**Hand-over note: visit to a toy importer**

They want a radio-controlled quadcopter with a camera for beginners, flown in living rooms and gardens. They forecast 300,000 a year. Their transmitter and charger exist and are not our job.

**Targets**
- No more than 350 x 350 x 120 mm ready to fly, for their shelf tray.
- 110 g ready to fly, including a 7 g camera: 2 megapixels, recording to a microSD card.
- Hover for 0.12 hours, about 7 minutes, on an average of 16 W.
- Full lift at least 1.3 times the weight, so that it climbs out of trouble.
- Control to 50 m at 2.4 GHz.
- Belly and lens 20 mm clear of the ground, for short grass.
- A slow bump of 5 N against a wall or chair leg, or 5 N sideways on landing, leaves it whole. Fast crashes will break things. They sell spares, and a parent with a small screwdriver must be able to fit what breaks most.
- If a hand or grass stops a rotor, all motors stop within a second.
- Outdoor use down to -10 °C without anything shattering.
- The battery is changed, and the camera taken off, without tools.

**Given**
- Their battery, also sold as a spare: 3.7 V, 500 mAh, 42 x 25 x 9 mm, 15 g, on a 40 mm lead with a two-pin plug at 2.0 mm pitch, rated 9 A.

**Cost**
- 12 US dollars ex works, without transmitter and charger.

**Our side**
- We are a general toy factory: a tool room, moulding in the common plastics, blow moulding and vacuum forming, painting and printing, board assembly, wiring and hand assembly lines. Outside suppliers do stamping, turning, heading, die casting, sintering, springs, die cutting, motors, batteries and electronic modules.

## Design

## What seven minutes on one battery allow

The battery holds 0.5 Ah x 3.7 V = 1.85 Wh. Over 0.12 h that is 15.4 W, so power decides the layout. I size the drives for about 142 g, since the craft comes out well past the 110 g, some 18 g of it for full rings round the propellers: 0.35 N a rotor in hover. The other cases are full throttle, a 5 N bump, a 5 N side load on landing and a caught rotor.

## Large, slow rotors

For a given lift, the ideal power falls in proportion to rotor diameter. I take 135 mm propellers on a 160 mm square, which leaves 25 mm between tip circles. Guards reaching 77.5 mm from each rotor make the craft 160 + 2 x 77.5 = 315 mm wide.

| Drive | What settles it | Result |
|---|---|---|
| 55 mm propellers straight on small coreless motors | 135/55 = 2.5 times the ideal hover power | far over 16 W |
| 135 mm propellers straight on the same motors | 6 mN m / 0.58 mN m/A = 10 A a winding | can't reach full lift: 3.7 V / 0.37 ohm gives no more than 10 A, and that at standstill |
| 135 mm propellers on brushless motors | works, but needs four three-phase controllers | loses on cost |
| 135 mm propellers, coreless motors, one spur stage | 2 A a winding | chosen |

Summing lift along the blade gives 0.46 N for 6 mN m at 5,700 rpm, an estimate to be tested. By the square of speed, hover comes at about 4,950 rpm and 4.5 mN m.

## Does the motor reach it?

The motor is 8.5 x 20 mm, 0.37 ohm. The gears are module 0.3, 10 and 62 teeth.

- **Speed:** at 2 A a winding, 3.7 V less 0.91 V in winding and branch and 0.64 V in the shared supply leaves 2.15 V. Divided by 0.00058 x 6.2, that is 5,700 rpm.
- **Torque:** (2 - 0.15) A x 0.58 x 6.2 x 0.92 = 6.1 mN m against 6 needed. The controller's 3 A limit gives 9.4 mN m.
- **Bearings:** gear force puts about 0.9 N on the lower 2 x 4 x 2 bronze bush. That is 0.22 MPa at 0.59 m/s, or 0.13 MPa m/s, against about 1.8 for oiled bronze.

## Gears that can't follow a thin shell

The gears have 0.075 mm of tip clearance. The shells' seam has 0.2 mm of play, so a motor in one half and a bearing in the other could jam them. One nylon carrier therefore holds the motor and both bushes, at 10.8 mm centres. Two webs and a deck tie the bearing column to the motor's socket. A slot at the carrier's inboard end lets it follow the upper shell as that shrinks.

## A body light enough to lift

A flat frame with a cover would carry the drives, but the cover then weighs without working. Two shells, screwed together at six points an arm, are both frame and cover, and the motor covers are part of the upper one.

In ABS I would need about 0.9 mm of wall, which adds some 14 g. A high-flow impact copolymer of polypropylene fills 0.7 mm over the 130 mm from dome to pod tip, and stays tough in frost. It shrinks more, so the lower shell's screw holes at the necks and pods are slots along the arm.

## Bumps, landings and spares

Guards round only the outer quarter of each rotor would save about 18 g for the four, but a table corner or a child's finger could then reach a blade from the inner side. Each guard is therefore a full ring at the height of the blade tips, 7.6 mm clear of them. Seven spokes, deepest at the root, are there to keep a push from bending it into the blade. Two hooked pegs and one screw hold each guard. The rear spokes spring from beside the pegs, so that the hooks still need no slide in the mould.

The legs are separate, with one screw each. They put the camera's underside 26.5 mm above the ground.

## Battery and camera by hand

A screwed battery cover would need a screwdriver every six minutes. A hinged door with a sprung latch opens the tail instead, and the battery slides out rearward. Its connector lies in the door and is drawn out to be parted.

A camera built into the belly would save rails, but couldn't come off. The camera case slides rearward on tapered rails into four claws, and a pawl with a release button locks it.

## Pieces

At 300,000 a year, moulds pay for every plastic piece. One mould design each serves all four carriers, legs and guards.

| Pieces | Material | Process, and what it asks |
|---|---|---|
| Upper and lower shell | PP impact copolymer | moulded in a straight pull; drafted walls, cored bosses |
| Guards, legs, propellers | PP impact copolymer | moulded; propellers in two hands, with a side core for the screw's hole, legs as open channels |
| Door, tray, camera case and nose | ABS, which shrinks less at latch and rails | moulded; door and case need a slide |
| Carrier, pinion | PA6 | moulded; carrier over core pins |
| Gear wheel | acetal, which runs dry on nylon | moulded; teeth and bore in one mould half |
| Rotor shaft | steel 23MnB4 | headed, knurled, drilled, hardened, ground, blackened |
| Light lenses | tinted PS | moulded |
| Battery pad | foam | die-cut |
| Main, light and camera boards | FR4 | etched and reflowed |

Bought: motors, bushes, battery, camera module, card and its socket, switch, connectors and 46 thread-forming screws.

## Boards and wires

The main board, 38 x 42 mm, sits on a tray over the battery. The tray stands on four posts, so that the gyro doesn't rock. The aerial is a 31 mm wire, a quarter wave at 2.4 GHz.

Motor and light leads run inside the arms through forks, to keyed sockets at the board's nearest corner. The board's flying lead to the battery is pinched in a clip on the tray, so that a pull ends there and not at the solder. At full throttle it carries about 8.4 A. Four windings at 3 A would draw 12 A, so the controller holds the battery's current to the plug's 9 A.

The controller reads each winding's current and works out its back EMF. If that stays under half the driving voltage for 0.5 s, all four motors are switched off. A caught rotor shows itself so from about 20% duty up, and the controller therefore runs no motor below 25%.

Left to coast, the free rotors would turn for about 1 s more. Four transistors on the main board therefore short the windings as a brake. That gives 0.0036^2 / 0.455 = 0.000028 N m s against about 0.0000025 kg m2 a rotor, a time constant of 0.09 s. From 5,700 rpm the brake starts at 17 mN m, and with 0.54 mN m of friction the rotor rests after 0.09 x ln(1 + 17/0.54) = 0.3 s. The short starts at 4.7 A and puts 1.8 N on the teeth, about 12 MPa in the pinion, which nylon bears.

## Assembly and service

1. Build each drive aside: bushes and motor into the carrier, then the shaft with its wheel from below.
2. Fit lenses, light boards, switch, camera socket and door into the lower shell. The tray traps the door's pins; the main board goes on top.
3. Lower in the drives, plug in the leads, close the upper shell and screw it from below.
4. Add legs, guards, propellers, battery and camera.

Propeller and leg each change with one screw, and a guard with two, since its propeller must come off first. A motor is slow to change: the propellers and legs must come off before the 24 shell screws.

## Check against the brief

| Target | Verdict |
|---|---|
| 350 x 350 x 120 mm | Met: 315 x 315 x 105 |
| 110 g | Missed: the pieces add up to about 139 g, and wires bring it to about 142 g. I see no cheap cure: will the importer accept it? |
| 7 g camera, 2 megapixels, microSD | Met for picture and card, by the module and socket chosen. The 7 g isn't shown: the camera's pieces must be added up and weighed |
| 16 W in hover | Missed by the sum, and to be tested: 4 x 3.9 W in the motors and their branches, 1.7 W in boards, lights and camera, 2.2 W in the shared supply, 19.5 W in all, which the importer must also allow |
| 0.12 h | Missed by the sum, and to be tested: 1.85 / 19.5 = 0.095 h to an empty battery. Would the shorter flight still sell? |
| Lift 1.3 times the weight | To be tested: 4 x 0.46 / 1.39 N = 1.32, with next to nothing to spare. The sum leaves out the rotors' wind pressing on arms and spokes, which may take it below 1.3, and a cold or nearly empty battery won't give 3.7 V at 8.4 A. Both losses must be worked out; if lift falls short, weight must come off |
| 50 m range | To be tested |
| 20 mm ground clearance | Met: 26.5 mm |
| 5 N bump and landing load | To be tested: I estimate that legs give from about 7 N. Guards of an outer quarter would give from 5 to 6 N; the full rings stand 5.5 mm higher but share a push among more spokes, and must both hold and keep off their blades at 5 N, for which their stress and bending are still to be calculated |
| Caught rotor stops all motors in 1 s | To be tested: 0.5 s to the cut-off and 0.3 s under the brake make 0.8 s by the sum, and a test with a held rotor, from 25% duty up, must show all four at rest within 1 s |
| -10 °C | To be tested: the copolymer suits it, the other plastics need a drop test, above all the PS lenses, brittle even when warm; if they crack, they must be moulded in PC |
| Battery and camera without tools | Met: a fingernail draws off the latch, a button frees the camera, and both plugs pull out by hand |
| One-screw spares | Met for propeller and leg; a guard takes two screws, since its propeller comes off first. A motor lies behind 32; a life test must show whether it is among what breaks most |
| 12 dollars | Not costed; served by brushed motors, shells that are also the frame, and shared moulds |

A weak spot I accept: guards and legs are too slim for a crash. One I can't accept: a finger put in from above or below still meets a blade, and a warning on the pack doesn't cure that. The blades must be tested against the toy safety standard, and if they fail, the guard needs a closer grille.

I'll release the design only when the importer has answered on the weight, the hover power and the shorter flight, the cost is added up, and the open sums and tests above have come out right.

design.py (build123d, millimetres) builds the pieces and their assembly, and ends with product, the parts list, where each made piece names the folder of its shop programs. Its other words: bodies: what moves as one, the first standing still; joins: how the copies of a body hold; joints: a tree, each at 0 in the pose drawn; after: joints that move first; holds_by: the pair that keeps a setting, or hand, or load; loose: taken away before the rest moves; stops: copies that meet at the end of a range; couples: gears, screws, belts and cables; cables: drawn only; order: each copy with the way it comes from, and how far; show: about six seconds of the product at work; comes_out: pulls right out; limbs: a latch, tab or flap that bends as part of its piece; yearly: how many are made in a year; spec: the ratings, loads, sizes and flows of such a product; lead: screwed in along its way; drives: what moves each axis; tools: tool points with their payload; balances: it walks, flies, swims or balances. Part 1 of 2:

FILE: design.py
"""Camera quadcopter with four geared coreless drives, 315 x 315 x 105. The nose points to -y."""

import functools
import math
from bisect import bisect

from build123d import *


# Layout. An arm's sizes are (r, t, z): along it from the middle of the craft, across it, and up from the floor.
ROTOR_PITCH = 160
ARM = ROTOR_PITCH / math.sqrt(2)
ARM_ANGLES = {"front left": -45, "rear left": 45, "rear right": 135, "front right": 225}
PROP_ANGLES = {"front left": 230, "rear left": 311, "rear right": 52, "front right": 179}
CLOCKWISE = ("front left", "rear right")
DRAFT, BOSS_DRAFT = 0.6, 1

# Screws: thread-forming, cross-head
SCREW_D, PILOT_D, CLEAR_D, WELL_D, BOSS_D, TUBE_D = 1.4, 1.1, 1.6, 2.9, 3.2, 4.7
GUARD_SCREW, LONG_SCREW, SHORT_SCREW, UNDER_HEAD = 8, 6, 5, 1.2
# The two shells may shrink unequally by 0.4 at a pod's tip. The lower one's holes and wells are slots along the arm, and the root screws' holes are ISO 273 coarse
SLOT, COARSE_D, SHELL_TUBE_D = 0.6, 1.8, 4.3

# Gearing, 6.2 : 1
MODULE, PINION_TEETH, WHEEL_TEETH, SHIFT, BACKLASH = 0.3, 10, 62, 0.35, 0.1
CENTRES = MODULE * (PINION_TEETH + WHEEL_TEETH) / 2
MOTOR_R = ARM - CENTRES
PINION_Z, PINION_H, PINION_BORE = 67.9, 3, 0.97
WHEEL_Z, WHEEL_H, WHEEL_RIM_D, WHEEL_WEB = 68.4, 2, 16, 0.9
WHEEL_HUB_D, WHEEL_HUB_H, WHEEL_BORE, WHEEL_LEAD = 4.2, 2.8, 2.04, 0.3
WHEEL_HOLES, WHEEL_HOLE_D, WHEEL_HOLE_R = 5, 4, 5.1

# Motor, carrier, bushes and shaft
MOTOR_D, MOTOR_L, MOTOR_Z, MOTOR_SHAFT_D, MOTOR_SHAFT_OUT = 8.5, 20, 72, 1, 4.3
TERMINAL, KEEPER_D, KEEPER_T = (2.4, 3.6, 1.6), 1.4, 2.7
SUPPRESSOR = (1.6, 0.8, 0.8)  # a 0603 capacitor from each brush to the can
SOCKET_D, SOCKET_Z, SOCKET_LEDGE_D, SQUEEZE, CRUSH = 10.1, (71.2, 78.5), 6, 0.025, 0.045
BUSH_BORE, BUSH_D, BUSH_H, BUSH_OUT = 2, 4, 2, 0.2  # stock sintered bush 2 x 4 x 2
COLUMN_D, COLUMN_BORE, COLUMN_Z = 5.8, 3, (71.7, 86.3)
DECK_Z, DECK_T, EAR_D, TAIL_R, TAIL_PEG_D = 76, 1, 3.4, 94.2, 1.8
WEB_T, WEB_Z = 2.3, (DECK_Z - 2.5, SOCKET_Z[1] - 0.2)  # a web on either side ties the column to the motor's socket, so that it can't rock across the arm
BUSH_Z = (COLUMN_Z[0] - BUSH_OUT, COLUMN_Z[1] + BUSH_OUT - BUSH_H)
SHAFT_D, SHAFT_TOP, KNURL_D, SHAFT_HEAD_D, SHAFT_HEAD_H = 1.97, 94.8, 2.1, 3.2, 0.7
CROSS_Z, CROSS_HOLE_D, CROSS_SCREW, CROSS_PILOT_D = 91.5, 1.05, (1, 5), 0.8
FLAT_Y, FLAT_Z = 0.65, 92.8  # a flat on the shaft's tip turns the hub's hole to the cross hole, and its shoulder sets the height
PIP_D, PIP_GAP = 2.2, 0.1  # the pip that a shaft stands on when it isn't lifting

# Shells. The rim is rows of (r, half width); crown and keel are rows of (distance from the middle, z).
SKIN = 0.7  # polypropylene: the thinnest ABS that can be moulded, 0.9, would add 14 g, more than the rotors have to spare
WALL, SEAM, POD_R, LEAN = 0.9, 77, 15.5, 0.04
SKIRT, LIP_PLAY, LIP_T, LIP_H, LIP_LEAD = 0.5, 0.2, 0.55, 1, (0.2, 0.5)  # the stepped seam
LIP_IN, RIM_T = SKIRT + LIP_PLAY, SKIRT + LIP_PLAY + LIP_T
BUTT_R = ((38, 108), (119, 130))  # lip and thick rim lie in the waists and on the pods' sides; elsewhere the walls butt, stay even, and can shift along the arm
NECK = ((72, 12.3), (89, 10.2), (96, 10.3), (101, 11.7), (105, 13.5), (109, 14.95), (ARM, POD_R))
END_RIM = ((28, 28), (38, 21), (53, 15.8), *NECK)
SIDE_RIM = ((25, 25), (36, 19), (53, 15.3), *NECK)
POD_TOP = 85
CROWN = ((0, 97), (20, 95.4), (36, 92.2), (52, 89.4), (75, 86.8), (95, 85.3), (ARM, 84.9), (ARM + POD_R, 84.9))
KEEL = ((0, 55.5), (25, 56), (40, 58), (55, 61.5), (72, 65.9), (90, 68.9), (102, 69.4), (ARM, 69.4), (ARM + POD_R, 69.4))
CROWN_FULL, KEEL_FULL = 2.6, 2.8
FAN_END, STATIONS = 85, (*(k / 20 for k in range(16)), 0.79, 0.83, 0.86, 0.89, 0.92, 0.95, 0.975, 1)
TURRET_R, TURRET_TOP, TURRET_BASE_D, TURRET_TOP_D, TURRET_EDGE = MOTOR_R - 0.5, 95.6, 15, 12, 2.4
TURRET_SLOT_ANGLE, TURRET_SLOT_W, TURRET_SLOT_Z, TURRET_SLOT_IN = 130, 1.6, 87, 4.7
VENTS_R, VENT_W, VENT_T, VENT_Z = (49, 52, 55), 1.4, 10, 82.5
BAND_R, BAND_W, BAND_H = 86, 2, 0.3  # a raised band over each neck
SLIT_AT, SLIT, SLIT_ANGLE = (6.5, -21), (1.1, 5), 20  # over the nose
LOW_VENTS_R, LOW_VENT_T, LOW_VENT_Z, LOW_VENT_ANGLE = (62.5, 65.5, 68.5, 71.5), 7.2, 69, 30
CUP_Z, CUP_R, CUP_NOSE_R, CUP_DRAFT = 66.2, 11.6, 4, 6
CUP_SPOKES, CUP_SPOKE_W, CUP_WINDOW_R, PINION_HOLE_D = 4, 2.6, (3, 9.8), 4.2  # a pod's floor is a spoked wheel
TIP_SCREW, TIP_FOOT_Z = (ARM + 12.6, 0), 67.5
TIP_KNEE = TIP_SCREW[0] - ARM - (SHELL_TUBE_D + SLOT) / 2 - 0.5  # from the rotor to where the carrier steps down to its tip's ear
EAR_SCREWS = ((100.4, 7.7), (100.4, -7.7))
MID_SCREWS = ((76, 7.7), (76, -7.7))
ROOT_SCREW, LEG_SCREW = (48.5, 0), (42.3, 0)
SHELL_SCREWS = (TIP_SCREW, *EAR_SCREWS, *MID_SCREWS, ROOT_SCREW)
WELL_Z, PILOT_DEPTH, SHELL_BOSS_D, ROOT_RISE, TIP_DROP = 75, 4.8, 2.9, 5, 2
# Under the dome the bosses meet above the seam, which keeps their core pins short; at a pod's tip below it, which leaves the guard's screw its thread
SCREW_RISE = {at: {ROOT_SCREW: ROOT_RISE, TIP_SCREW: -TIP_DROP}.get(at, 0) for at in SHELL_SCREWS}
SCREW_SEAT = {at: WELL_Z + rise if at in (TIP_SCREW, *EAR_SCREWS) else SEAM + rise - UNDER_HEAD for at, rise in SCREW_RISE.items()}
FRAME_R, FRAME_DEPTH, RIB_T, TAB_H = 57.5, 2.6, 0.7, 2.2
FORK_T, FORK_W, FORK_SLOT, FORK_Z = 4.4, 3.4, 1, (68, 73)  # they keep an arm's leads clear of bosses and seam
PLINTH_R, PLINTH_SIZE, PLINTH_Z = 46, (17.5, 10.4), 56.5

# Belly: cell bay, door, camera rails, switch and camera socket
BELLY_Z, BELLY_W, BELLY_Y, BELLY_CORNER, BELLY_EDGE, BELLY_DRAFT = 50, 42, (-27, 37.5), 6, 2.2, 3
FLOOR = BELLY_Z + SKIN
CELL, CELL_Y, CELL_Z, CELL_PLAY = (25, 42, 9), -2.5, 53, 0.5  # 3.7 V 500 mAh pouch
BAY_W, BAY_TOP = CELL[0] + 2 * CELL_PLAY, CELL_Z + CELL[2] + 0.7
PAD, PAD_Y = (18, 4, 1), -5.5  # foam that presses on the cell
RUNNER_X, RUNNER_Y, RUNNER_RAMP = 10.3, (-23, 13), (5, 1.8)
HINGE_Y, HINGE_PIN_D, HINGE_PIN_L, DOOR_SWING, DOOR_GAP, KNUCKLE_T = 16, 2.6, 2, 100, 0.25, 2
HINGE_Z = FLOOR + HINGE_PIN_D / 2 + 0.1
HATCH_Y = HINGE_Y - (HINGE_Z - BELLY_Z) / math.tan(math.radians(90 - DOOR_SWING / 2))
ENTRY_Y, DOOR_Y, CHEEK_Z, BUFFER_Z, DOOR_RIB_X, DOOR_RIB_Z = HINGE_Y + 3.5, 37.8, 55.5, 58.5, 2.4, 52.7
THUMB_Y, THUMB_R, THUMB_DEPTH = 23, 5.5, 0.5
LINTEL_Y, LINTEL_TOP, JAMB_BACK = (35.8, 37), 66.8, 0.3
LATCH_W, LATCH_T, LATCH_Z, LATCH_H, BARB, LATCH_SWING = 12, (1.7, 1.35), 52.8, 2.6, 1, 5.5
NAIL_SHELF, NAIL_HOOK, NAIL_RELIEF = 3.6, (1, 1.8), 3  # the latch's shelf, the hook that stands on its end, and the room over it in the shell
CLAWS_Y, CLAW_L, CLAW_X, CLAW_Z, CLAW_T, CLAW_PLAY = (-21, 0), 5, 5.4, 47.3, 1, 0.05
TONGUE_W, TONGUE_Y, TONGUE_Z, TONGUE_SLOT = 5, (-10, 10.4), 49.3, 1.1
CATCH_Y, CATCH_Z, PAWL, BUTTON_L = (3.3, 4.5), 49.15, 0.8, 3.8
SWITCH, SWITCH_AT, SWITCH_KNOB, SWITCH_THROW = (3.7, 8.6, 3.6), (-17, 8), 1.5, 2  # slide switch SS-12D00
JACK, JACK_AT, JACK_PLUG = (3.2, 5.5, 4.4), (17, -10), (2.2, 4.3, 6.5)  # 3-pin socket at 1.25 pitch
SEAT_Z = FLOOR + 0.3

# Board tray and main board
TRAY_SCREW_X, TRAY_SCREW_Y = 17, (-1, 30)  # the tray stands on four posts, so that the gyro's board can't rock
TRAY_SCREWS = [(side * TRAY_SCREW_X, y) for y in TRAY_SCREW_Y for side in (1, -1)]
TRAY_END, TRAY_WINDOWS, TRAY_FLARE = LINTEL_Y[0] - 0.3, ((-21, -8), (-3, 11), (14, 40)), (0.6, 2)
TRAY_T, LUG_T, TRAY_ARCHES, ARCH_Z = 1.1, 1.3, ((-19.5, -5), (-1, 12), (22.5, 31)), 58.5
CLIP_X, CLIP_Y, CLIP_H, CLIP_SLOT, CLIP_BARB = (-11, -8.9), (25.5, 28.5), 3.4, 1, 0.15  # two slots that pinch the flying lead's wires
BOARD, BOARD_Y, BOARD_Z, BOARD_HOLES, BOARD_CORNER = (38, 42, 0.8), 3.5, 71.5, (27.6, 33.6), 4
POWER_PADS, AERIAL_PAD = ((2.2, 18.6), (-2.2, 18.6)), (0, -19)  # from the board's middle

# Keyed connectors, as (socket, plug, pitch), each with its pins along y
POWER_PAIR = ((3.6, 5.9, 6), (2.4, 4.7, 11), 2)  # BT2.0
MOTOR_PAIR = ((4.5, 5.9, 6), (3.4, 4.8, 6.9), 2)  # JST PH
LEAD_PAIR = ((3.2, 4.25, 4.2), (2.2, 3.05, 4.8), 1.25)  # Molex PicoBlade, 2 pins
LINK_PAIR = ((3.2, 5.5, 4.2), (2.2, 4.3, 4.8), 1.25)  # Molex PicoBlade, 3 pins
MOTOR_PORT, LIGHT_PORT, SWITCH_PORT, LINK_PORT = (14.8, 10.4), (8.3, 18), (-15, 0), (15, 0)  # from the board's middle
POWER_Y, LEAD_OUT, LEAD_WAY = 32, 24, (0, 0.8, -0.6)  # the cell's pair lies in the door on its flying leads, and is drawn out to be parted

# Lights
LIGHT_R, LIGHT_Z, LIGHT_TILT, FINGER = 78, 69.2, 11, (2.4, 0.75)
LENS, LENS_TAPER, LENS_CROWN, LENS_FLANGE, LENS_T = (22, 8, 3.7), 16, 3.7, (27, 9.8), 0.8
STRIP, STRIP_CORNER, STRIP_PEG_X, STRIP_PEG_D, STRIP_HOLE_D, STRIP_PADS = (27, 5, 0.8), 2, 11.6, 1.2, 1.4, ((-8, 1.2), (-8, -1.2))

# Propeller: rows of (radius, leading edge y, z, trailing edge y, z, camber, thickness). By calculation it hovers at 4950 rpm and lifts 0.46 N for 6 mN m at 5700
PROP_TOP = 105
BLADE = ((3, -5.8, 104.8, 6.2, 103.9, 0.5, 1.5), (12.5, -7.2, 104.9, 11.6, 100.2, 1.4, 1), (15.5, -7.4, 104.9, 12.2, 99.9, 1.5, 0.9),
         (40, -6.8, 104.9, 9.3, 101.4, 1.3, 0.8), (64, -5.7, 104.8, 6.1, 102.9, 0.8, 0.8), (66.5, -4.8, 104.7, 5.1, 103.2, 0.6, 0.8), (67.5, -3, 104.5, 3.2, 103.6, 0.3, 0.8))
BLADE_MIDDLE, BLADE_LAND = (0, -5.3, 104.4, 5.3, 104.4, 0.6, 1.6), 0.78
HUB_D, HUB_Z, HUB_BORE, HUB_EYE_D, HUB_FLAT = 5.4, BUSH_Z[1] + BUSH_H + 0.3, 1.98, 2.8, 2.4

# Guard, about the rotor's axis
GUARD_R, GUARD_Z, GUARD_RIM = 76.35, 103.3, (2.3, 3.3)  # a full ring at the height of the blades' tips
SPOKE_W, SPOKE_H, SPOKE_KNEE, SPOKE_BEND, SPOKE_ANGLES, SPOKE_ROOT = 2.8, (4.6, 2.3), 56, 25, (34.6, 90, 150), (1.5, 8.2)
REAR_ROOT = 12.5  # the rear spokes spring from beside the pegs, and leave the room above the toes free
SPOKE_Z = POD_TOP + SPOKE_H[0] / 2 + 0.05
ROOT_R, ROOT_T, ROOT_BACK, ROOT_BLEND, GUARD_BOSS_D, GUARD_SEAT, GUARD_BOSS_TOP = 10, 2.8, -0.5, 10, 4.8, 87.8, 89.8
PEG, TOE, PEG_PLAY, COLLAR_H, SHUT_OFF = (2.8, 2.8), (1.4, 1.7), 0.1, 2.6, 3  # two pegs drop through slots in the pod, and slide inboard until their toes hook under its collars
TOE_Z = POD_TOP - COLLAR_H - 0.02
PEG_SLOT = (ROOT_BACK - PEG_PLAY, ROOT_BACK + PEG[0] + TOE[0] + PEG_PLAY)

# Leg: its back and its two free edges as rows of (z, r)
LEG_BACK = ((0, 87.2), (8, 85.2), (19, 81.6), (33, 74.9), (42, 68.3), (50, 61), (PLINTH_Z, 54))
LEG_EDGE = ((-1, 79.8), (8, 77.8), (19, 73.6), (33, 65.3), (42, 56.5), (49, 47), (PLINTH_Z + 1, 37.5))
LEG_W, LEG_FLARE, LEG_WALL, LEG_PLATE, LEG_PEG = 7, 6, 0.9, 1.8, (3.1, 2.5)
LEG_THIN = 0.8  # the wall at the foot, where a knock bends the leg least, as a share of that at the root
FOOT_R, FOOT_D, FOOT_H = 84, 12, 4.6

# Camera, lying along y
CAMERA, CAMERA_Z, CAMERA_Y, CAMERA_CORNER, CAMERA_EDGE = (25.6, 20), 36.5, (-24.5, 5), 8.8, 3
NOSE = ((0, 0, 0), (1.6, 0.9, 42), (3.1, 2.9, 59), (4.3, 5.4, 68), (5, 7.6, 80))  # depth, how far the outline has drawn in, and its slope
REVEAL = (0.7, 0.35)  # the groove between nose and case: its width and depth
EYE_Z, EYE_D, EYE_BORE, EYE_Y = 34.3, 10.4, 5.6, -31.3
CAMERA_SCREWS = ((8.6, 39.8), (-8.6, 39.8))
RAIL_X, RAIL_Z, RAIL_TAPER, RAIL_LEAD = (3.9, 5.2, 7), (48.35, 49.85), 0.55, (0.9, 2, 0.4)  # web and flange at the mouth, and the lead-in across, along and up
GUIDE_L, GUIDE_GAP, SPIGOT_L, SPIGOT_ENDS, FORK_X = 14, 0.2, 1.2, (55, -25), 8.6
IMAGER, IMAGER_Y, IMAGER_BARREL = (8, 2.5, 8), -26.7, (7, 3.6)  # 2 megapixel module with an M7 lens
CAMERA_BOARD, CAMERA_BOARD_CORNER, CAMERA_BOARD_AT = (22.6, 28, 0.8), 2.2, (0, -10, 36.3)  # it fills the case from side to side
FLEX_SOCKET_Y = -5.4  # from the board's middle
CARD, CARD_SOCKET, CARD_SOCKET_Y, CARD_OUT = (11, 15, 0.8), (12, 11.4, 1.4), -3.5, 2  # microSD
CARD_Z = CAMERA_BOARD_AT[2] - CARD_SOCKET[2] / 2
LEAD_PADS, LEAD_Z, LEAD_NOTCH = ((7, -12.7), (7, -11.2), (7, -9.7)), 33.7, (5.6, 1.8)  # from the board's middle

LOW = (Align.CENTER, Align.CENTER, Align.MIN)
ARMS = [Rot(0, 0, angle) for angle in ARM_ANGLES.values()]
LIGHT = Location((LIGHT_R, 0, LIGHT_Z), (0, -LIGHT_TILT, 0))
STRIP_ON_LENS = Pos(0, 0, LENS_T)


def pin(d, z0, z1, draft=0, mode=Mode.ADD):
    """A round boss or hole along z, d across at z0, that widens toward z1 by its draft."""
    far = d + 2 * abs(z1 - z0) * math.tan(math.radians(draft))
    with Locations((0, 0, min(z0, z1))):
        if draft:
            Cone(*((d / 2, far / 2) if z1 > z0 else (far / 2, d / 2)), abs(z1 - z0), align=LOW, mode=mode)
        else:
            Cylinder(d / 2, abs(z1 - z0), align=LOW, mode=mode)


def block(x, y, z, draft=0, mode=Mode.ADD):
    """A block between two values each of x, y and z, at size at its first z, that widens toward the second by its draft."""
    grow = abs(z[1] - z[0]) * math.tan(math.radians(draft))
    (x0, x1), (y0, y1) = sorted(x), sorted(y)
    ends = [Wire.make_polygon([(x0 - g, y0 - g, h), (x1 + g, y0 - g, h), (x1 + g, y1 + g, h), (x0 - g, y1 + g, h)]) for g, h in zip((0, grow), z)]
    add(Solid.make_loft(ends, ruled=True) if draft else Solid.make_box(x1 - x0, y1 - y0, abs(z[1] - z[0]), Plane((x0, y0, min(z)))), mode=mode)


def drafted(sketch, amount, draft):
    """The sketch extruded along its normal (against it, if the amount is negative), narrowing by its draft."""
    solids = []
    for face in sketch.faces():
        way = face.normal_at() * math.copysign(1, amount)
        prism = Solid.extrude(face, way * abs(amount))
        solids.append(prism.draft([f for f in prism.faces() if abs(f.normal_at().dot(way)) < 0.01], Plane(face.center(), z_dir=way), draft))
    return solids


def slotted_pin(d, z0, z1, draft=0, mode=Mode.ADD):
    """A pin drawn out along x by SLOT."""
    with BuildSketch(Plane.XY.offset(z0)) as mouth:
        SlotCenterToCenter(SLOT, d)
    add(drafted(mouth.sketch, z1 - z0, -draft) if draft else Solid.extrude(mouth.sketch.face(), (0, 0, z1 - z0)), mode=mode)


def prism(plane, corners, span, mode=Mode.ADD):
    """An outline in that plane, drawn out along its normal between two values."""
    face = Face(Wire.make_polygon([plane.from_local_coords((u, v, span[0])) for u, v in corners]))
    add(Solid.extrude(face, plane.z_dir * (span[1] - span[0])), mode=mode)


def about(middle, size):
    return middle - size / 2, middle + size / 2


@functools.cache
def fair(rows, first=0):
    """A fair curve through rows of (x, y) that starts at the slope first and ends level; it gives y and the slope at any x."""
    line = Edge.make_spline([Vector(*row) for row in rows], [Vector(1, first).normalized(), Vector(1, 0)])
    points = [line.position_at(k / 400) for k in range(401)]
    places = [p.X for p in points]

    def at(x):
        k = min(max(bisect(places, x), 1), 400)
        a, b = points[k - 1], points[k]
        slope = (b.Y - a.Y) / (b.X - a.X)
        return a.Y + slope * (x - a.X), slope

    return at


def flank(along, side, ridge, full, inset):
    """Half a section of an arm, from rim to ridge; along runs from 0 at the waist to 1 at the rotor. The sections fan out toward the middle of the craft."""
    rows = END_RIM if side > 0 else SIDE_RIM
    waist = SIDE_RIM[0][0]
    r = waist + (ARM - waist) * along
    rim_r = r + (rows[0][0] - waist) * max(1 - 1.5 * along, 0) ** 2
    width, slope = {0: (rim_r, -1), 1: (POD_R, 0)}.get(along) or fair(rows, -1)(rim_r)
    rim = Vector(rim_r, width) - Vector(-slope, 1).normalized() * inset
    u = (r - waist) / (FAN_END - waist)
    spine = Vector(r if u > 1 else FAN_END * u * u * (3 - 2 * u) + (FAN_END - waist) * u * (1 - u) * (0.3 - 1.3 * u), 0)
    points = []
    for k in range(13):
        c, s = math.cos(k * math.pi / 24), math.sin(k * math.pi / 24)
        c, s = (v / (c**full + s**full) ** (1 / full) for v in (c, s))
        p = spine + (rim - spine) * (c * (1 - LEAN * s))
        z, rise = fair(ridge)(p.length)
        points.append(Vector(p.X, side * p.Y, SEAM + s * (z - SEAM - inset * math.copysign(math.hypot(1, rise), z - SEAM))))
    return Edge.make_spline(points[::side], parameters=list(range(13)))


@functools.cache
def hull(ridge, full, inset):
    """The X-shaped body on one side of the seam: one arm is lofted, closed by its round pod and mirrored twice."""
    sections = [[flank(along, side, ridge, full, inset) for side in (1, -1)] for along in STATIONS]
    arm = Shell.make_loft([Wire(pair) for pair in sections]).faces()
    pod = Face.revolve(sections[-1][0], 180, Axis((ARM, 0, 0), (0, 0, -1)))
    faces = [face.rotate(Axis.Z, 45) for face in (*arm, pod)]
    for plane in (Plane.XZ, Plane.YZ):
        faces += [face.mirror(plane) for face in faces]
    skin = Shell(faces)
    rim = Wire([e for e in skin.edges() if all(abs((e @ t).Z - SEAM) < 1e-4 for t in (0, 0.5, 1))])
    return Solid(Shell([*skin.faces(), Face(rim)]))


def within_rim(*rows):
    """A solid whose side follows the rim all round, through rows of (inset, height over the seam)."""
    return Solid.make_loft([Pos(0, 0, z) * hull(KEEL, KEEL_FULL, inset).faces().filter_by(GeomType.PLANE)[0].outer_wire() for inset, z in rows], ruled=True)


def seam_rim():
    """What thickens the lower wall toward the seam, and the chamfered lip that stands on it."""
    depth = 10
    with BuildPart() as gaps:
        for span in BUTT_R:
            block(span, about(0, 3 * POD_R), (SEAM - depth - 1, SEAM + 2 * LIP_H), DRAFT)
    with BuildPart() as rim:
        block(about(0, 2 * ARM), about(0, 2 * ARM), (SEAM - depth, SEAM + LIP_H))
        add([within_rim((RIM_T + depth * math.tan(math.radians(DRAFT)), -depth), (RIM_T, 0), (RIM_T, LIP_H)), *[arm * gaps.part for arm in ARMS]], mode=Mode.SUBTRACT)
    with BuildPart() as lip:
        add(within_rim((LIP_IN, 0), (LIP_IN, LIP_H - LIP_LEAD[1]), (LIP_IN + LIP_LEAD[0], LIP_H)))
        add([within_rim((RIM_T, 0), (RIM_T, LIP_H)), *[arm * gaps.part for arm in ARMS]], mode=Mode.SUBTRACT)
    return rim.part, lip.part


def rail_loss(y):
    """How far the faces of the camera's rails have drawn in at y."""
    return (y - CAMERA_Y[0]) * math.tan(math.radians(RAIL_TAPER))


def upper_body(inset):
    """The dome and the arms' backs, with a motor cover on each pod."""
    base, top = TURRET_BASE_D / 2 - inset, TURRET_TOP_D / 2 - inset
    with BuildPart() as turret:
        with BuildSketch(Plane.XZ) as half:
            Polygon((0, SEAM + 4), (base + 0.7, SEAM + 4), (base, POD_TOP), (top, TURRET_TOP - inset), (0, TURRET_TOP - inset), align=None)
            fillet(half.vertices().group_by(Axis.Y)[-1].sort_by(Axis.X)[-1], TURRET_EDGE - inset)
        revolve()
    with BuildPart() as body:
        add(hull(CROWN, CROWN_FULL, inset))
        with Locations(*[arm * Pos(TURRET_R, 0) for arm in ARMS]):
            add(turret.part)
    return body.part


def lower_body(inset):
    """The arms' undersides and the belly, with a gear cup under each pod and a plinth for each leg."""
    lean = math.asin((CUP_R - CUP_NOSE_R) / CENTRES)
    with BuildPart() as bulges:
        with BuildSketch(Plane.XY.offset(CUP_Z + inset)) as cup:
            with BuildLine():
                back = [Vector(ARM, 0) + Vector(-math.sin(lean), s * math.cos(lean)) * (CUP_R - inset) for s in (1, -1)]
                nose = [Vector(MOTOR_R, 0) + Vector(-math.sin(lean), s * math.cos(lean)) * (CUP_NOSE_R - inset) for s in (1, -1)]
                ThreePointArc(back[0], (ARM + CUP_R - inset, 0), back[1])
                ThreePointArc(nose[0], (MOTOR_R - CUP_NOSE_R + inset, 0), nose[1])
                Line(back[0], nose[0])
                Line(back[1], nose[1])
            make_face()
        with BuildSketch(Plane.XY.offset(PLINTH_Z + inset)) as plinth:
            with Locations((PLINTH_R, 0)):
                RectangleRounded(PLINTH_SIZE[0] - 2 * inset, PLINTH_SIZE[1] - 2 * inset, 3 - inset)
        add([*drafted(cup.sketch, 8, -CUP_DRAFT), *drafted(plinth.sketch, 9, -CUP_DRAFT)])
    with BuildPart() as belly:
        with BuildSketch(Plane.XY.offset(BELLY_Z + inset)) as floor:
            with Locations((0, sum(BELLY_Y) / 2)):
                RectangleRounded(BELLY_W - 2 * inset, BELLY_Y[1] - BELLY_Y[0] - 2 * inset, BELLY_CORNER - inset)
        add(drafted(floor.sketch, SEAM - BELLY_Z - 2, -BELLY_DRAFT))
        fillet(belly.edges().group_by(Axis.Z)[0], BELLY_EDGE - inset)
    with BuildPart() as body:
        add(hull(KEEL, KEEL_FULL, inset))
        add([belly.part, *[arm * bulges.part for arm in ARMS]])
    return body.part


def upper_openings():
    """What pierces the upper shell from outside: vents, the motor covers' slots, the holes for bearing columns and guards, and two slits over the nose."""
    with BuildPart() as arm:
        for side in (1, -1):
            for r in VENTS_R:
                block(about(r, VENT_W), (side * VENT_T, side * 2 * VENT_T), (VENT_Z, PROP_TOP), DRAFT)
            with Locations(Location((TURRET_R, 0, 0), (0, 0, side * TURRET_SLOT_ANGLE))):
                block((TURRET_SLOT_IN, TURRET_BASE_D), about(0, TURRET_SLOT_W), (TURRET_SLOT_Z, PROP_TOP), DRAFT)
            block([ARM + x for x in PEG_SLOT], about(side * SPOKE_ROOT[1], PEG[1] + 2 * PEG_PLAY), (POD_TOP - COLLAR_H - 0.5, POD_TOP + 0.5))
        with Locations((ARM, 0)):
            pin(COLUMN_D + 0.3, POD_TOP - 2, POD_TOP + 2, 1)
    with BuildPart() as cuts:
        with Locations(*ARMS):
            add(arm.part)
        with Locations(*[Location((side * SLIT_AT[0], SLIT_AT[1]), (0, 0, -side * SLIT_ANGLE)) for side in (1, -1)]):
            block(about(0, SLIT[0]), about(0, SLIT[1]), (TURRET_SLOT_Z + 3, PROP_TOP), DRAFT)
    return cuts.part


@functools.cache
def make_upper_shell():
    with BuildSketch(Plane.XY.offset(POD_TOP)) as collars:  # round the slots of the guard's pegs; the inboard wall covers a toe
        with Locations(*[(ARM + PEG_SLOT[1] + WALL, side * SPOKE_ROOT[1]) for side in (1, -1)]):
            RectangleRounded(PEG_SLOT[1] - PEG_SLOT[0] + TOE[0] + WALL + 0.2, PEG[1] + 2 * WALL, 1.2, align=(Align.MAX, Align.CENTER))
    with BuildPart() as bosses:  # thin-walled and cored up to the skin, so that they leave no sink marks
        for at, rise in SCREW_RISE.items():
            with Locations(at):
                pin(SHELL_BOSS_D, SEAM + (rise or -1), TURRET_TOP, DRAFT)
                if at != TIP_SCREW:
                    pin(PILOT_D + 0.05, SEAM + (rise or -1), TURRET_TOP, -DRAFT, Mode.SUBTRACT)
        block((TIP_SCREW[0] + PILOT_D, ARM + POD_R), about(0, SHELL_BOSS_D - 1.4), (SEAM - 1, POD_TOP), DRAFT)
        extrude(collars.sketch, -COLLAR_H)
        for side in (1, -1):  # a gusset from each collar to the pod's wall
            block(about(ARM + ROOT_BACK - TOE[0] / 2, RIB_T), (side * (SPOKE_ROOT[1] + PEG[1] / 2 + 3 * PEG_PLAY), side * POD_R), (SEAM + 2 * LIP_H, POD_TOP), DRAFT)
        with Locations((MOTOR_R, KEEPER_T), (MOTOR_R, -KEEPER_T)):  # they keep the motor down and, beside its terminal, from turning
            pin(KEEPER_D, MOTOR_Z + MOTOR_L + 0.2, TURRET_TOP, BOSS_DRAFT)
    with BuildPart() as room:
        add(upper_body(SKIN))
        add(within_rim((SKIRT, 0), (SKIRT + 0.1, LIP_H + 0.2)))
        with Locations(*ARMS):
            add(bosses.part, mode=Mode.SUBTRACT)
    with BuildPart() as seats:  # level seats for the guard
        with Locations(TIP_SCREW):
            pin(GUARD_BOSS_D, POD_TOP, SEAM + LIP_H + 0.5, BOSS_DRAFT)
        add(drafted(collars.sketch, -COLLAR_H - 1, -3))
    with BuildPart() as finger:  # a cross of thin ribs that holds the light board and its lens down
        for along, across in (FINGER, FINGER[::-1]):
            block(about(LIGHT_R, along), about(0, across), (LIGHT_Z, fair(CROWN)(LIGHT_R)[0] - SKIN / 2), DRAFT)
        split(bisect_by=Plane(LIGHT).offset(LENS_T + STRIP[2]))
    with BuildPart() as band:  # round the arm's neck
        block(about(BAND_R, BAND_W), about(0, 2 * POD_R), (SEAM + LIP_H + 0.4, POD_TOP + 5))
        add(ARMS[1].inverse() * hull(CROWN, CROWN_FULL, -BAND_H), mode=Mode.INTERSECT)
    with BuildPart() as shell:
        add(upper_body(0))
        with Locations(*ARMS):
            add([seats.part, band.part])
        add(room.part, mode=Mode.SUBTRACT)
        add(upper_openings(), mode=Mode.SUBTRACT)
        with Locations(*ARMS):
            add(finger.part)
            with Locations(TIP_SCREW):
                pin(SHELL_BOSS_D, SEAM - TIP_DROP, SEAM + 1, DRAFT)
                for z in (SEAM - TIP_DROP, POD_TOP):  # one pilot for the shell's screw from below and the guard's from above
                    pin(PILOT_D - 0.05, (SEAM - TIP_DROP + POD_TOP) / 2, z, DRAFT, Mode.SUBTRACT)
    return shell.part


def lens_dome(inset, above=0):
    """The lens's hollow, outside or window, below the face that its flange lies on."""
    grow = above * math.tan(math.radians(LENS_TAPER)) - inset
    with BuildPart() as dome:
        with BuildSketch(Plane.XY.offset(above)) as mouth:
            SlotOverall(LENS[0] + 2 * grow, LENS[1] + 2 * grow)
        add(drafted(mouth.sketch, inset - LENS[2] - above, LENS_TAPER))
    return dome.part


def lower_openings():
    """What pierces the lower shell from below: screw wells, vents, pod floors, hatch, and the slots for switch, socket and the camera's pawl."""
    with BuildPart() as arm:
        for at, seat in SCREW_SEAT.items():
            hole, d = (pin, COARSE_D) if at == ROOT_SCREW else (slotted_pin, CLEAR_D)
            with Locations(at):
                hole(WELL_D, seat, BELLY_Z, DRAFT)
                hole(d, seat - 1, SEAM + SCREW_RISE[at] + 0.5)
        with Locations(LEG_SCREW):
            pin(PILOT_D, BELLY_Z, PLINTH_Z + PILOT_DEPTH)
        for side in (1, -1):
            with Locations(*[Location((r, side * LOW_VENT_T), (0, 0, side * LOW_VENT_ANGLE)) for r in LOW_VENTS_R]):
                block(about(0, VENT_W), (0, side * VENT_T), (LOW_VENT_Z, PLINTH_Z), DRAFT)
        with BuildSketch(Plane.XY.offset(CUP_Z - 1)) as windows:
            with Locations((ARM, 0)):
                Circle(CUP_WINDOW_R[1])
                Circle(CUP_WINDOW_R[0], mode=Mode.SUBTRACT)
                with PolarLocations(CUP_R / 2, CUP_SPOKES, 180 / CUP_SPOKES):
                    Rectangle(CUP_R, CUP_SPOKE_W, mode=Mode.SUBTRACT)
            with Locations((MOTOR_R, 0)):
                Circle(PINION_HOLE_D / 2)
            fillet(windows.vertices(), 0.8)
        extrude(amount=SKIN + 1.2)
    with BuildPart() as cuts:
        with Locations(*ARMS):
            add(arm.part)
        block(about(0, BAY_W), (HATCH_Y, BELLY_Y[1]), (BAY_TOP, BELLY_Z - 1), DRAFT)
        block(about(0, BAY_W + 2 * JAMB_BACK), (TRAY_END - 1, BELLY_Y[1] + 3), (BAY_TOP, BELLY_Z - 1), DRAFT)  # the jambs stand back from the tray's walls
        block(about(0, LATCH_W + 2 * DOOR_GAP), (LINTEL_Y[1], BELLY_Y[1] + 4), (LINTEL_TOP + LATCH_H + NAIL_RELIEF, BAY_TOP - 1), DRAFT)
        block(about(0, BAY_W + 2 * HINGE_PIN_L + 0.4), about(ENTRY_Y, HINGE_PIN_D + 0.6), (BELLY_Z - 1, FLOOR + 0.3))
        with Locations(SWITCH_AT):
            block(about(0, SWITCH_KNOB + 0.5), about(0, SWITCH_KNOB + SWITCH_THROW + 0.6), (BELLY_Z - 1, SEAT_Z + 0.2))
        with Locations(JACK_AT):
            block(about(0, JACK_PLUG[0] + 0.3), about(0, JACK_PLUG[1] + 0.3), (BELLY_Z - 1, SEAT_Z + 0.2))
        with BuildSketch(Plane.XY.offset(BELLY_Z - 0.5)):
            with Locations((0, TONGUE_Y[0])):
                Rectangle(TONGUE_W + 2 * TONGUE_SLOT, TONGUE_Y[1] - TONGUE_Y[0] + TONGUE_SLOT, align=(Align.CENTER, Align.MIN))
                Rectangle(TONGUE_W, TONGUE_Y[1] - TONGUE_Y[0], align=(Align.CENTER, Align.MIN), mode=Mode.SUBTRACT)
        extrude(amount=SKIN + 0.7)
    return cuts.part


def core_openings():
    """What the lower shell's core forms below the skin: the lenses' windows, the pockets for the carriers' tips, a window over each camera claw, and the hollow of the pawl's button."""
    with BuildPart() as cuts:
        with Locations(*[arm * LIGHT for arm in ARMS]):
            add(lens_dome(-0.1, 0.5))
        with Locations(*[arm * Pos(TIP_SCREW) for arm in ARMS]):
            slotted_pin(EAR_D + 0.2, DECK_Z - TIP_DROP, SEAM + 0.5, DRAFT)
        for side in (1, -1):
            for y in CLAWS_Y:  # each claw is sized to the tapered rail where that comes to rest
                block((side * (CLAW_X - 0.1), side * (RAIL_X[2] - rail_loss(y) + CLAW_PLAY)), about(y, CLAW_L + 0.2), (RAIL_Z[0] + rail_loss(y), FLOOR + 0.5))
        block(about(0, TONGUE_W - 2 * WALL), about(TONGUE_Y[1] - BUTTON_L / 2, BUTTON_L - 2 * WALL), (CLAW_Z + WALL, FLOOR + 0.5))
    return cuts.part


@functools.cache
def make_lower_shell():
    half = min(fair(rows, -1)(FRAME_R)[0] for rows in (END_RIM, SIDE_RIM)) - SKIN
    keel = fair(KEEL)(FRAME_R)[0] + SKIN
    rim, lip = seam_rim()
    with BuildPart() as fittings:  # one arm's frame, lead forks, bosses, lens seat and thrust pip
        block(about(FRAME_R, RIB_T), about(0, 4 * half), (SEAM + 1, BELLY_Z), DRAFT)
        with BuildSketch(Plane.YZ.offset(FRAME_R)):
            with Locations((0, SEAM)):
                Ellipse(half - FRAME_DEPTH, SEAM - keel - FRAME_DEPTH + 1)
            for t in (FORK_T, -FORK_T):
                Polygon((t - FORK_W / 2 - 0.4, keel), (t + FORK_W / 2 + 0.4, keel), (t + FORK_W / 2, FORK_Z[1]), (t + FORK_SLOT, FORK_Z[1]), (t + FORK_SLOT / 2 + 0.05, FORK_Z[1] - 1),
                        (t + FORK_SLOT / 2, FORK_Z[0]), (t - FORK_SLOT / 2, FORK_Z[0]), (t - FORK_SLOT / 2 - 0.05, FORK_Z[1] - 1), (t - FORK_SLOT, FORK_Z[1]), (t - FORK_W / 2, FORK_Z[1]),
                        align=None, mode=Mode.SUBTRACT)
        extrude(amount=2, both=True, mode=Mode.SUBTRACT)
        with BuildSketch(Plane(LIGHT)):
            SlotOverall(2 * STRIP_PEG_X + STRIP_PEG_D, LENS_FLANGE[1] + 1.8)
        extrude(amount=6, dir=Vector(0, 0, -1))
        for (r, t), top in [(at, SEAM + 0.5 if at in MID_SCREWS else DECK_Z + SCREW_RISE[at]) for at in (TIP_SCREW, *EAR_SCREWS, *MID_SCREWS)]:
            with Locations((r, t)):
                slotted_pin(SHELL_TUBE_D, top, BELLY_Z, DRAFT)
            if t:
                block(about(r, RIB_T if (r, t) in MID_SCREWS else SHELL_TUBE_D - 0.8), (t, 2 * t), (top, CUP_Z - 3), DRAFT)
        block((TIP_SCREW[0], ARM + POD_R), about(0, SHELL_TUBE_D - 0.8), (DECK_Z - TIP_DROP, CUP_Z), DRAFT)
        with Locations(LEG_SCREW):
            pin(BOSS_D, PLINTH_Z + PILOT_DEPTH + WALL, BELLY_Z, DRAFT)
        with Locations((TAIL_R, 0)):
            pin(BOSS_D - 0.2, DECK_Z, CUP_Z, DRAFT)
            pin(TAIL_PEG_D, DECK_Z, SEAM + 0.5)
        with Locations((ARM, 0)):
            pin(PIP_D, WHEEL_Z - SHAFT_HEAD_H - PIP_GAP, CUP_Z, 10)
    with BuildPart() as bay:  # ramped cell runners, a rib at the pawl's root, tray posts, lintel and the pockets for switch and socket
        for side in (1, -1):
            prism(Plane.YZ, [(RUNNER_Y[0], BELLY_Z), (RUNNER_Y[1], BELLY_Z), (RUNNER_Y[1], CELL_Z - RUNNER_RAMP[1]), (RUNNER_Y[1] - RUNNER_RAMP[0], CELL_Z), (RUNNER_Y[0], CELL_Z)],
                  about(side * RUNNER_X, RIB_T))
        block(about(0, 2 * RUNNER_X), about(TONGUE_Y[0] - 1, RIB_T), (CELL_Z - 0.6, BELLY_Z))
        with Locations(*TRAY_SCREWS):
            pin(SHELL_BOSS_D, BAY_TOP, BELLY_Z, DRAFT)
            pin(PILOT_D, BAY_TOP - PILOT_DEPTH, BAY_TOP, mode=Mode.SUBTRACT)
        block(about(0, BAY_W + 3), (LINTEL_Y[0], BELLY_Y[1] + 3), (BAY_TOP + 1.2, BELLY_Z), DRAFT)
        block(about(0, LATCH_W + 2.5), (LINTEL_Y[0] + 0.1, BELLY_Y[1] + 3), (LINTEL_TOP, BAY_TOP), DRAFT)
        for (x, y), (w, l, h) in ((SWITCH_AT, SWITCH), (JACK_AT, JACK)):
            block((x - math.copysign(w / 2 + WALL, x), math.copysign(BELLY_W, x)), about(y, l + 2 * WALL), (SEAT_Z + 2.8, BELLY_Z))
            block(about(x, w + 0.15), about(y, l + 0.15), (SEAT_Z, SEAT_Z + h), mode=Mode.SUBTRACT)
    with BuildPart() as room:
        add(lower_body(SKIN))
        add(rim, mode=Mode.SUBTRACT)
        add([bay.part, *[arm * fittings.part for arm in ARMS]], mode=Mode.SUBTRACT)
    with BuildPart() as outside:  # a foot under each pod's tip, and the camera's claws, each with a pip that presses the rail down on it
        with Locations(*[arm * Pos(TIP_SCREW) for arm in ARMS]):
            slotted_pin(SHELL_TUBE_D + 0.3, TIP_FOOT_Z, SEAM - 0.5, 1.5)
        for side in (1, -1):
            for y in CLAWS_Y:
                block((side * CLAW_X, side * (RAIL_X[2] + CLAW_PLAY + CLAW_T)), about(y, CLAW_L), (CLAW_Z, BELLY_Z + 0.3))
                with Locations((side * sum(RAIL_X[:2]) / 2, y)):
                    pin(0.4, RAIL_Z[1] - rail_loss(y) - 0.03, BELLY_Z + 0.02, 45)
        # The pawl's square face drops ahead of the camera's catch wall. Its button, behind the camera, lifts it out
        face, button = CATCH_Y[0] - 0.1, TONGUE_Y[1] - BUTTON_L
        prism(Plane.YZ, [(TONGUE_Y[0] - 5, BELLY_Z + 0.3), (TONGUE_Y[0] - 5, BELLY_Z), (TONGUE_Y[0] - 2, TONGUE_Z), (face - 3, TONGUE_Z), (face - 0.6, CATCH_Z - PAWL), (face, CATCH_Z - PAWL),
                         (face, TONGUE_Z), (button, TONGUE_Z), (button, CLAW_Z), (TONGUE_Y[1], CLAW_Z), (TONGUE_Y[1], BELLY_Z + 0.3)], about(0, TONGUE_W))
    with BuildPart() as tabs:  # they lead the upper shell's rim on to the lip; the carrier's peg, and the root screw's tube
        for side in (1, -1):
            inner, outer = side * (half - FRAME_DEPTH + 0.1), side * (half - 0.15)
            prism(Plane.YZ, [(inner, SEAM - 0.5), (outer, SEAM - 0.5), (outer, SEAM + LIP_H), (outer - side * 1.2, SEAM + TAB_H), (inner, SEAM + TAB_H)], about(FRAME_R, RIB_T))
        with Locations((TAIL_R, 0)):
            pin(TAIL_PEG_D, SEAM, SEAM + 0.8, -15)
        with Locations(ROOT_SCREW):
            pin(SHELL_TUBE_D, SEAM + ROOT_RISE, PLINTH_Z + SKIN / 2, DRAFT)
    with BuildPart() as shell:
        add(lower_body(0))
        add(outside.part)
        add(room.part, mode=Mode.SUBTRACT)
        add(lip)
        with Locations(*ARMS):
            add(tabs.part)
        add([lower_openings(), core_openings()], mode=Mode.SUBTRACT)
    return shell.part


def door_back(z, inset=0):
    """A corner on the door's back, which leans as the belly does."""
    return DOOR_Y + (z - BELLY_Z) * math.tan(math.radians(BELLY_DRAFT)) - inset, z


@functools.cache
def make_door():
    half, front, edge, gap = BAY_W / 2 - DOOR_GAP, HINGE_Y - 0.5, BAY_TOP - 0.05, LATCH_W / 2 + 0.1
    stop, low, floor = CELL_Y + CELL[1] / 2 + CELL_PLAY, CELL_Z - 0.1, BELLY_Z + WALL
    with BuildPart() as room:
        with BuildSketch(Plane.YZ) as side:
            Polygon((stop + WALL + 0.2, floor), door_back(floor, WALL), door_back(BOARD_Z, WALL), (stop + WALL - 0.05, BOARD_Z), align=None)
            fillet(side.vertices().group_by(Axis.Y)[0].sort_by(Axis.X)[-1], BELLY_EDGE - WALL)
        extrude(amount=half, both=True)
        block(about(0, 2 * (half - KNUCKLE_T)), (front - 1, stop), (floor, low))
        block(about(0, 2 * (half - WALL - 0.15)), (0, 2 * DOOR_Y), (floor, BOARD_Z), DRAFT, Mode.INTERSECT)
        for x in (DOOR_RIB_X, -DOOR_RIB_X):  # they root the latch, and the cell's plug lies on them
            block(about(x, WALL), (stop + WALL, DOOR_Y), (DOOR_RIB_Z, BELLY_Z), mode=Mode.SUBTRACT)
    with BuildPart() as door:
        with BuildSketch(Plane.YZ) as side:  # a broad buffer on either side stops the cell; the cheeks brace them
            Polygon((front, BELLY_Z), door_back(BELLY_Z), door_back(edge), door_back(edge, WALL), door_back(CHEEK_Z, WALL), (stop + 7, CHEEK_Z),
                    (stop + 1.5, BUFFER_Z), (stop + 0.07, BUFFER_Z), (stop, low), (front, low), align=None)
            fillet(side.vertices().group_by(Axis.Y)[0].sort_by(Axis.X)[-1], BELLY_EDGE)
            fillet(side.vertices().filter_by_position(Axis.Y, BUFFER_Z, BUFFER_Z).sort_by(Axis.X)[0], 0.5)
        extrude(amount=half, both=True)
        block(about(0, 2 * half), (0, 2 * DOOR_Y), (BELLY_Z, BOARD_Z), -DRAFT, Mode.INTERSECT)
        add(room.part, mode=Mode.SUBTRACT)
        block(about(0, LATCH_W + 2), about(DOOR_Y, 6), (LATCH_Z, BOARD_Z), DRAFT, Mode.SUBTRACT)
        prism(Plane.XY, [(-gap - 1.3, stop - 0.7), (gap + 1.3, stop - 0.7), (gap, stop + 0.6), (gap, stop + 3), (-gap, stop + 3), (-gap, stop + 0.6)], (DOOR_RIB_Z, BOARD_Z), Mode.SUBTRACT)
        for x in (1, -1):
            with Locations(Location((0, HINGE_Y, HINGE_Z), (0, 90 * x, 0))):
                pin(HINGE_PIN_D, half - WALL / 2, half + HINGE_PIN_L)
        with BuildPart() as latch:  # a barb over the lintel, and a hook by which a fingernail draws it off
            root, barb, shelf, lip = floor + 0.4, LINTEL_TOP + 0.05, LINTEL_TOP + LATCH_H, door_back(LINTEL_TOP + LATCH_H - NAIL_HOOK[0] - 0.1)
            end, crest = lip[0] + NAIL_SHELF, shelf + NAIL_HOOK[1]
            prism(Plane.YZ, [door_back(root, LATCH_T[0] + 0.05), door_back(root, 0.6), door_back(LATCH_Z - 0.3, 0.6), door_back(LATCH_Z - 0.3), lip, (end - 0.4, lip[1] + 0.1), (end, lip[1] + 0.5),
                             (end, crest - 0.3), (end - 0.3, crest), (end - NAIL_HOOK[0] + 0.05, crest), (end - NAIL_HOOK[0], shelf),
                             door_back(shelf, LATCH_T[1]), (LINTEL_Y[1] - BARB, barb + 0.4), (LINTEL_Y[1] - BARB, barb), door_back(barb, LATCH_T[1]),
                             door_back(DOOR_RIB_Z + 1, LATCH_T[0] + 0.05)], about(0, LATCH_W))
            block(about(0, LATCH_W), (0, 2 * DOOR_Y), (BELLY_Z, BOARD_Z), -DRAFT, Mode.INTERSECT)
        block(about(0, LATCH_W - 0.2), (DOOR_Y - LATCH_T[0], DOOR_Y - WALL), (floor - 0.2, root + 0.2))
        for mode, grow in ((Mode.ADD, WALL), (Mode.SUBTRACT, 0)):  # thumb recess
            with BuildSketch(Plane.XY.offset(BELLY_Z)):
                with Locations((0, THUMB_Y)):
                    Circle(THUMB_R + grow)
                split(bisect_by=Plane.ZX.offset(THUMB_Y - grow))
            extrude(amount=THUMB_DEPTH + grow, mode=mode)
    return door.part


def board_screws():
    return [(x * BOARD_HOLES[0] / 2, BOARD_Y + y * BOARD_HOLES[1] / 2) for x in (1, -1) for y in (1, -1)]

@functools.cache
def make_tray():
    front, top = CELL_Y - CELL[1] / 2 - CELL_PLAY, BAY_TOP + TRAY_T
    outer = BAY_W / 2 + 0.1 + TRAY_T
    with BuildPart() as tray:
        block(about(0, 2 * outer), (front - TRAY_T - 0.1, TRAY_END), (FLOOR + 0.15, top), DRAFT)
        block(about(0, BAY_W), (front, TRAY_END + 1), (BAY_TOP, FLOOR), DRAFT, Mode.SUBTRACT)
        with BuildSketch(Plane.XY.offset(BAY_TOP)):
            for x, y in TRAY_SCREWS:
                with Locations((x - math.copysign(1.5, x), y)):
                    SlotCenterToCenter(3, BOSS_D + 0.8)
        extrude(amount=LUG_T)
        with Locations(*board_screws()):
            pin(BOSS_D - 0.2, BOARD_Z, BAY_TOP, DRAFT)
            pin(PILOT_D + 0.05, BOARD_Z, BAY_TOP + TRAY_T, -DRAFT, Mode.SUBTRACT)
        with Locations(*TRAY_SCREWS):
            pin(CLEAR_D, BAY_TOP, BAY_TOP + LUG_T, mode=Mode.SUBTRACT)
        for side in (1, -1):  # the walls run on to the jambs, and flare there
            prism(Plane.XY, [(0, TRAY_END - TRAY_FLARE[1]), (side * BAY_W / 2, TRAY_END - TRAY_FLARE[1]), (side * (BAY_W / 2 + 1.5 * TRAY_FLARE[0]), TRAY_END + TRAY_FLARE[1] / 2), (0, TRAY_END + 1)],
                  (FLOOR, top), Mode.SUBTRACT)
        for span in TRAY_WINDOWS:
            block(about(0, BAY_W - 2.6), span, (BAY_TOP, BAY_TOP + LUG_T), mode=Mode.SUBTRACT)
        for span in TRAY_ARCHES:
            block(about(0, 3 * outer), span, (ARCH_Z, FLOOR), 5, Mode.SUBTRACT)
        block(about(0, BAY_W - 7), about(front, 4), (ARCH_Z, FLOOR), 5, Mode.SUBTRACT)
        block(about(0, 3 * outer), about(HINGE_Y, HINGE_PIN_D + 0.2), (FLOOR, HINGE_Z + HINGE_PIN_D / 2 + 0.1), mode=Mode.SUBTRACT)  # bearings of the door's pins
        for (x, y), size in ((SWITCH_AT, SWITCH), (JACK_AT, JACK)):  # fins that back the switch and the camera's socket against a push from below
            block((math.copysign(outer - 0.5, x), x - math.copysign(0.7, x)), about(y, TRAY_T + 0.2), (SEAT_Z + size[2] + 0.1, top), DRAFT)
        # The flying lead's strain relief: three fingers on a bracket. Each wire is pressed down past a barb into a slot narrower than itself
        finger, crest = CLIP_X[1] - CLIP_X[0] - CLIP_SLOT, top + CLIP_H
        sides = (CLIP_X[0] - CLIP_SLOT / 2 - finger, CLIP_X[1] + CLIP_SLOT / 2 + finger)
        prism(Plane.XY, [(-BAY_W / 2, CLIP_Y[0] - 6), (sides[1], CLIP_Y[0] - 0.5), (sides[1], CLIP_Y[1]), (-BAY_W / 2, CLIP_Y[1])], (BAY_TOP, top))
        block(sides, CLIP_Y, (top, crest), -DRAFT)
        for x, out in zip(CLIP_X, (-1, 1)):
            half, barb = CLIP_SLOT / 2, top + CELL_WIRE + 0.6
            slot = [(-half, top), (half, top), (half, barb - 0.4), (half - CLIP_BARB, barb), (half + 0.25, crest), (-half - 0.25, crest), (-half, barb)]
            prism(Plane.XZ, [(x + out * u, z) for u, z in slot], (-CLIP_Y[1], -CLIP_Y[0]), Mode.SUBTRACT)
    return tray.part


def make_cell_pad():
    with BuildPart() as pad:
        with BuildSketch():
            RectangleRounded(PAD[0], PAD[1], 1)
        extrude(amount=PAD[2])
    return pad.part


def ribbed_seat(d, z0, z1):
    """A light press for a part d across, with six crush ribs that still grip where the moulded bore comes out wide."""
    with BuildSketch(Plane.XY.offset(z0)) as seat:
        Circle(d / 2 - SQUEEZE)
        with PolarLocations(d / 2 - CRUSH + 0.5, 6):
            Circle(0.5, mode=Mode.SUBTRACT)
    return Solid.extrude(seat.sketch.face(), (0, 0, z1 - z0))


@functools.cache
def make_carrier():  # about the rotor's axis
    ears, tip, tail, motor = [(r - ARM, t) for r, t in EAR_SCREWS], (TIP_SCREW[0] - ARM, 0), (TAIL_R - ARM, 0), (-CENTRES, 0)
    bush_seats = [ribbed_seat(BUSH_D, z, z + way * (BUSH_H - BUSH_OUT)) for z, way in zip(COLUMN_Z, (1, -1))]
    motor_seat = ribbed_seat(MOTOR_D, MOTOR_Z, SOCKET_Z[1])
    with BuildPart() as carrier:
        with BuildSketch(Plane.XY.offset(DECK_Z)):
            for end in (*ears, tail):
                SlotArc(Edge.make_line(motor, end), EAR_D)
            with Locations((TIP_KNEE, 0)):
                Rectangle(TIP_KNEE + CENTRES, EAR_D, align=(Align.MAX, Align.CENTER))
        extrude(amount=DECK_T)
        with BuildSketch(Plane.XY.offset(DECK_Z - TIP_DROP)):  # the tip's ear, a step lower
            SlotArc(Edge.make_line((TIP_KNEE - 0.5, 0), tip), EAR_D)
            split(bisect_by=Plane.YZ.offset(TIP_KNEE - 0.5))
        extrude(amount=DECK_T)
        block((TIP_KNEE - DECK_T, TIP_KNEE), about(0, EAR_D), (DECK_Z - TIP_DROP, DECK_Z))
        for z in COLUMN_Z:
            pin(COLUMN_D, DECK_Z + DECK_T / 2, z, -DRAFT)
        with Locations(motor):
            for z in SOCKET_Z:
                pin(SOCKET_D, DECK_Z + DECK_T / 2, z, -DRAFT)
        block((0, TIP_KNEE - 0.1), about(0, WALL), (WEB_Z[0], DECK_Z), DRAFT)
        block((-CENTRES, 0), about(0, 2 * WEB_T), (DECK_Z, DECK_Z + DECK_T))
        for side in (1, -1):
            for z in WEB_Z:
                block((-CENTRES, 0), about(side * WEB_T, WALL), (DECK_Z + DECK_T / 2, z), -DRAFT)
        pin(COLUMN_BORE, *COLUMN_Z, DRAFT, Mode.SUBTRACT)
        add(bush_seats, mode=Mode.SUBTRACT)
        with Locations(motor):
            add(motor_seat, mode=Mode.SUBTRACT)
            pin(MOTOR_D - 0.2, SOCKET_Z[1] - 0.6, SOCKET_Z[1], 20, Mode.SUBTRACT)
            pin(SOCKET_LEDGE_D, SOCKET_Z[0], MOTOR_Z, mode=Mode.SUBTRACT)
        with Locations(*ears, tip):
            pin(CLEAR_D, DECK_Z - TIP_DROP, DECK_Z + DECK_T, mode=Mode.SUBTRACT)
        with Locations(tail):  # the carrier follows the upper shell's screws along the arm
            slotted_pin(TAIL_PEG_D + 0.15, DECK_Z, DECK_Z + DECK_T, mode=Mode.SUBTRACT)
    return carrier.part


def make_bush():
    with BuildPart() as bush:
        pin(BUSH_D, 0, BUSH_H)
        chamfer(bush.edges().filter_by(GeomType.CIRCLE), 0.15)
        pin(BUSH_BORE, 0, BUSH_H, mode=Mode.SUBTRACT)
    return bush.part


def make_shaft():  # z = 0 is the shoulder that the gear wheel stops on
    with BuildPart() as shaft:
        pin(SHAFT_HEAD_D, -SHAFT_HEAD_H, 0)
        pin(KNURL_D, 0, WHEEL_HUB_H - 0.2)
        pin(SHAFT_D, 0, SHAFT_TOP - WHEEL_Z)
        chamfer([shaft.edges().sort_by(Axis.Z)[k] for k in (0, -1)], 0.25)
        with Locations((0, 0, CROSS_Z - WHEEL_Z)):
            Cylinder(CROSS_HOLE_D / 2, 2 * SHAFT_D, rotation=(90, 0, 0), mode=Mode.SUBTRACT)
        block(about(0, SHAFT_D), (FLAT_Y, SHAFT_D), (FLAT_Z - WHEEL_Z, SHAFT_TOP), mode=Mode.SUBTRACT)
    return shaft.part


def gear_outline(teeth, shift, backlash):
    """Involute teeth of 20 degrees, the first of them on +x."""
    pressure, pitch = math.radians(20), MODULE * teeth / 2
    base, tip, root = pitch * math.cos(pressure), pitch + MODULE * (1 + shift), pitch - MODULE * (1.25 - shift)
    thick = (MODULE * (math.pi / 2 + 2 * shift * math.tan(pressure)) - backlash) / (2 * pitch) + math.tan(pressure) - pressure
    foot = max(root, base)

    def point(side, radius):
        roll = math.acos(min(base / radius, 1))
        angle = side * (thick - math.tan(roll) + roll)
        return radius * math.cos(angle), radius * math.sin(angle)

    with BuildSketch() as tooth:
        with BuildLine():
            for side in (1, -1):
                ThreePointArc(*[point(side, radius) for radius in (foot, (foot + tip) / 2, tip)])
                Polyline((root - MODULE, 0), point(side, root - MODULE / 10), point(side, foot))
            Line(point(-1, tip), point(1, tip))
        make_face()
    with BuildSketch() as outline:
        Circle(root)
        with PolarLocations(0, teeth):
            add(tooth.sketch)
    return outline.sketch


@functools.cache
def make_gear_wheel():
    with BuildPart() as wheel:
        extrude(gear_outline(WHEEL_TEETH, -SHIFT, BACKLASH), WHEEL_H, dir=(0, 0, 1))
        pin(WHEEL_RIM_D, WHEEL_WEB, WHEEL_H, 3, Mode.SUBTRACT)
        pin(WHEEL_HUB_D - 0.2, WHEEL_HUB_H, 0, 2)
        pin(WHEEL_BORE, 0, WHEEL_HUB_H, mode=Mode.SUBTRACT)
        pin(WHEEL_BORE, WHEEL_LEAD, 0, 30, Mode.SUBTRACT)
        with PolarLocations(WHEEL_HOLE_R, WHEEL_HOLES):
            pin(WHEEL_HOLE_D, 0, WHEEL_WEB, mode=Mode.SUBTRACT)
    return wheel.part


def make_pinion():
    with BuildPart() as pinion:
        extrude(gear_outline(PINION_TEETH, SHIFT, 0), PINION_H, dir=(0, 0, 1))
        pin(PINION_BORE, 0, PINION_H, mode=Mode.SUBTRACT)
        pin(PINION_BORE, PINION_H - 0.2, PINION_H, 30, Mode.SUBTRACT)
    return pinion.part


def make_motor_can():
    with BuildPart() as can:
        pin(MOTOR_D, 0, MOTOR_L)
        chamfer(can.edges().filter_by(GeomType.CIRCLE), 0.3)
        block(about(0, TERMINAL[0]), about(0, TERMINAL[1]), (MOTOR_L, MOTOR_L + TERMINAL[2]))
        with Locations((TERMINAL[0] / 2, 0, MOTOR_L)), GridLocations(0, TERMINAL[1] / 2, 1, 2):
            Box(*SUPPRESSOR, align=(Align.MIN, Align.CENTER, Align.MIN))
        pin(MOTOR_SHAFT_D + 0.04, 0, MOTOR_L - 2, mode=Mode.SUBTRACT)
        pin(MOTOR_D - 1.2, 2, MOTOR_L - 4, mode=Mode.SUBTRACT)
    return can.part
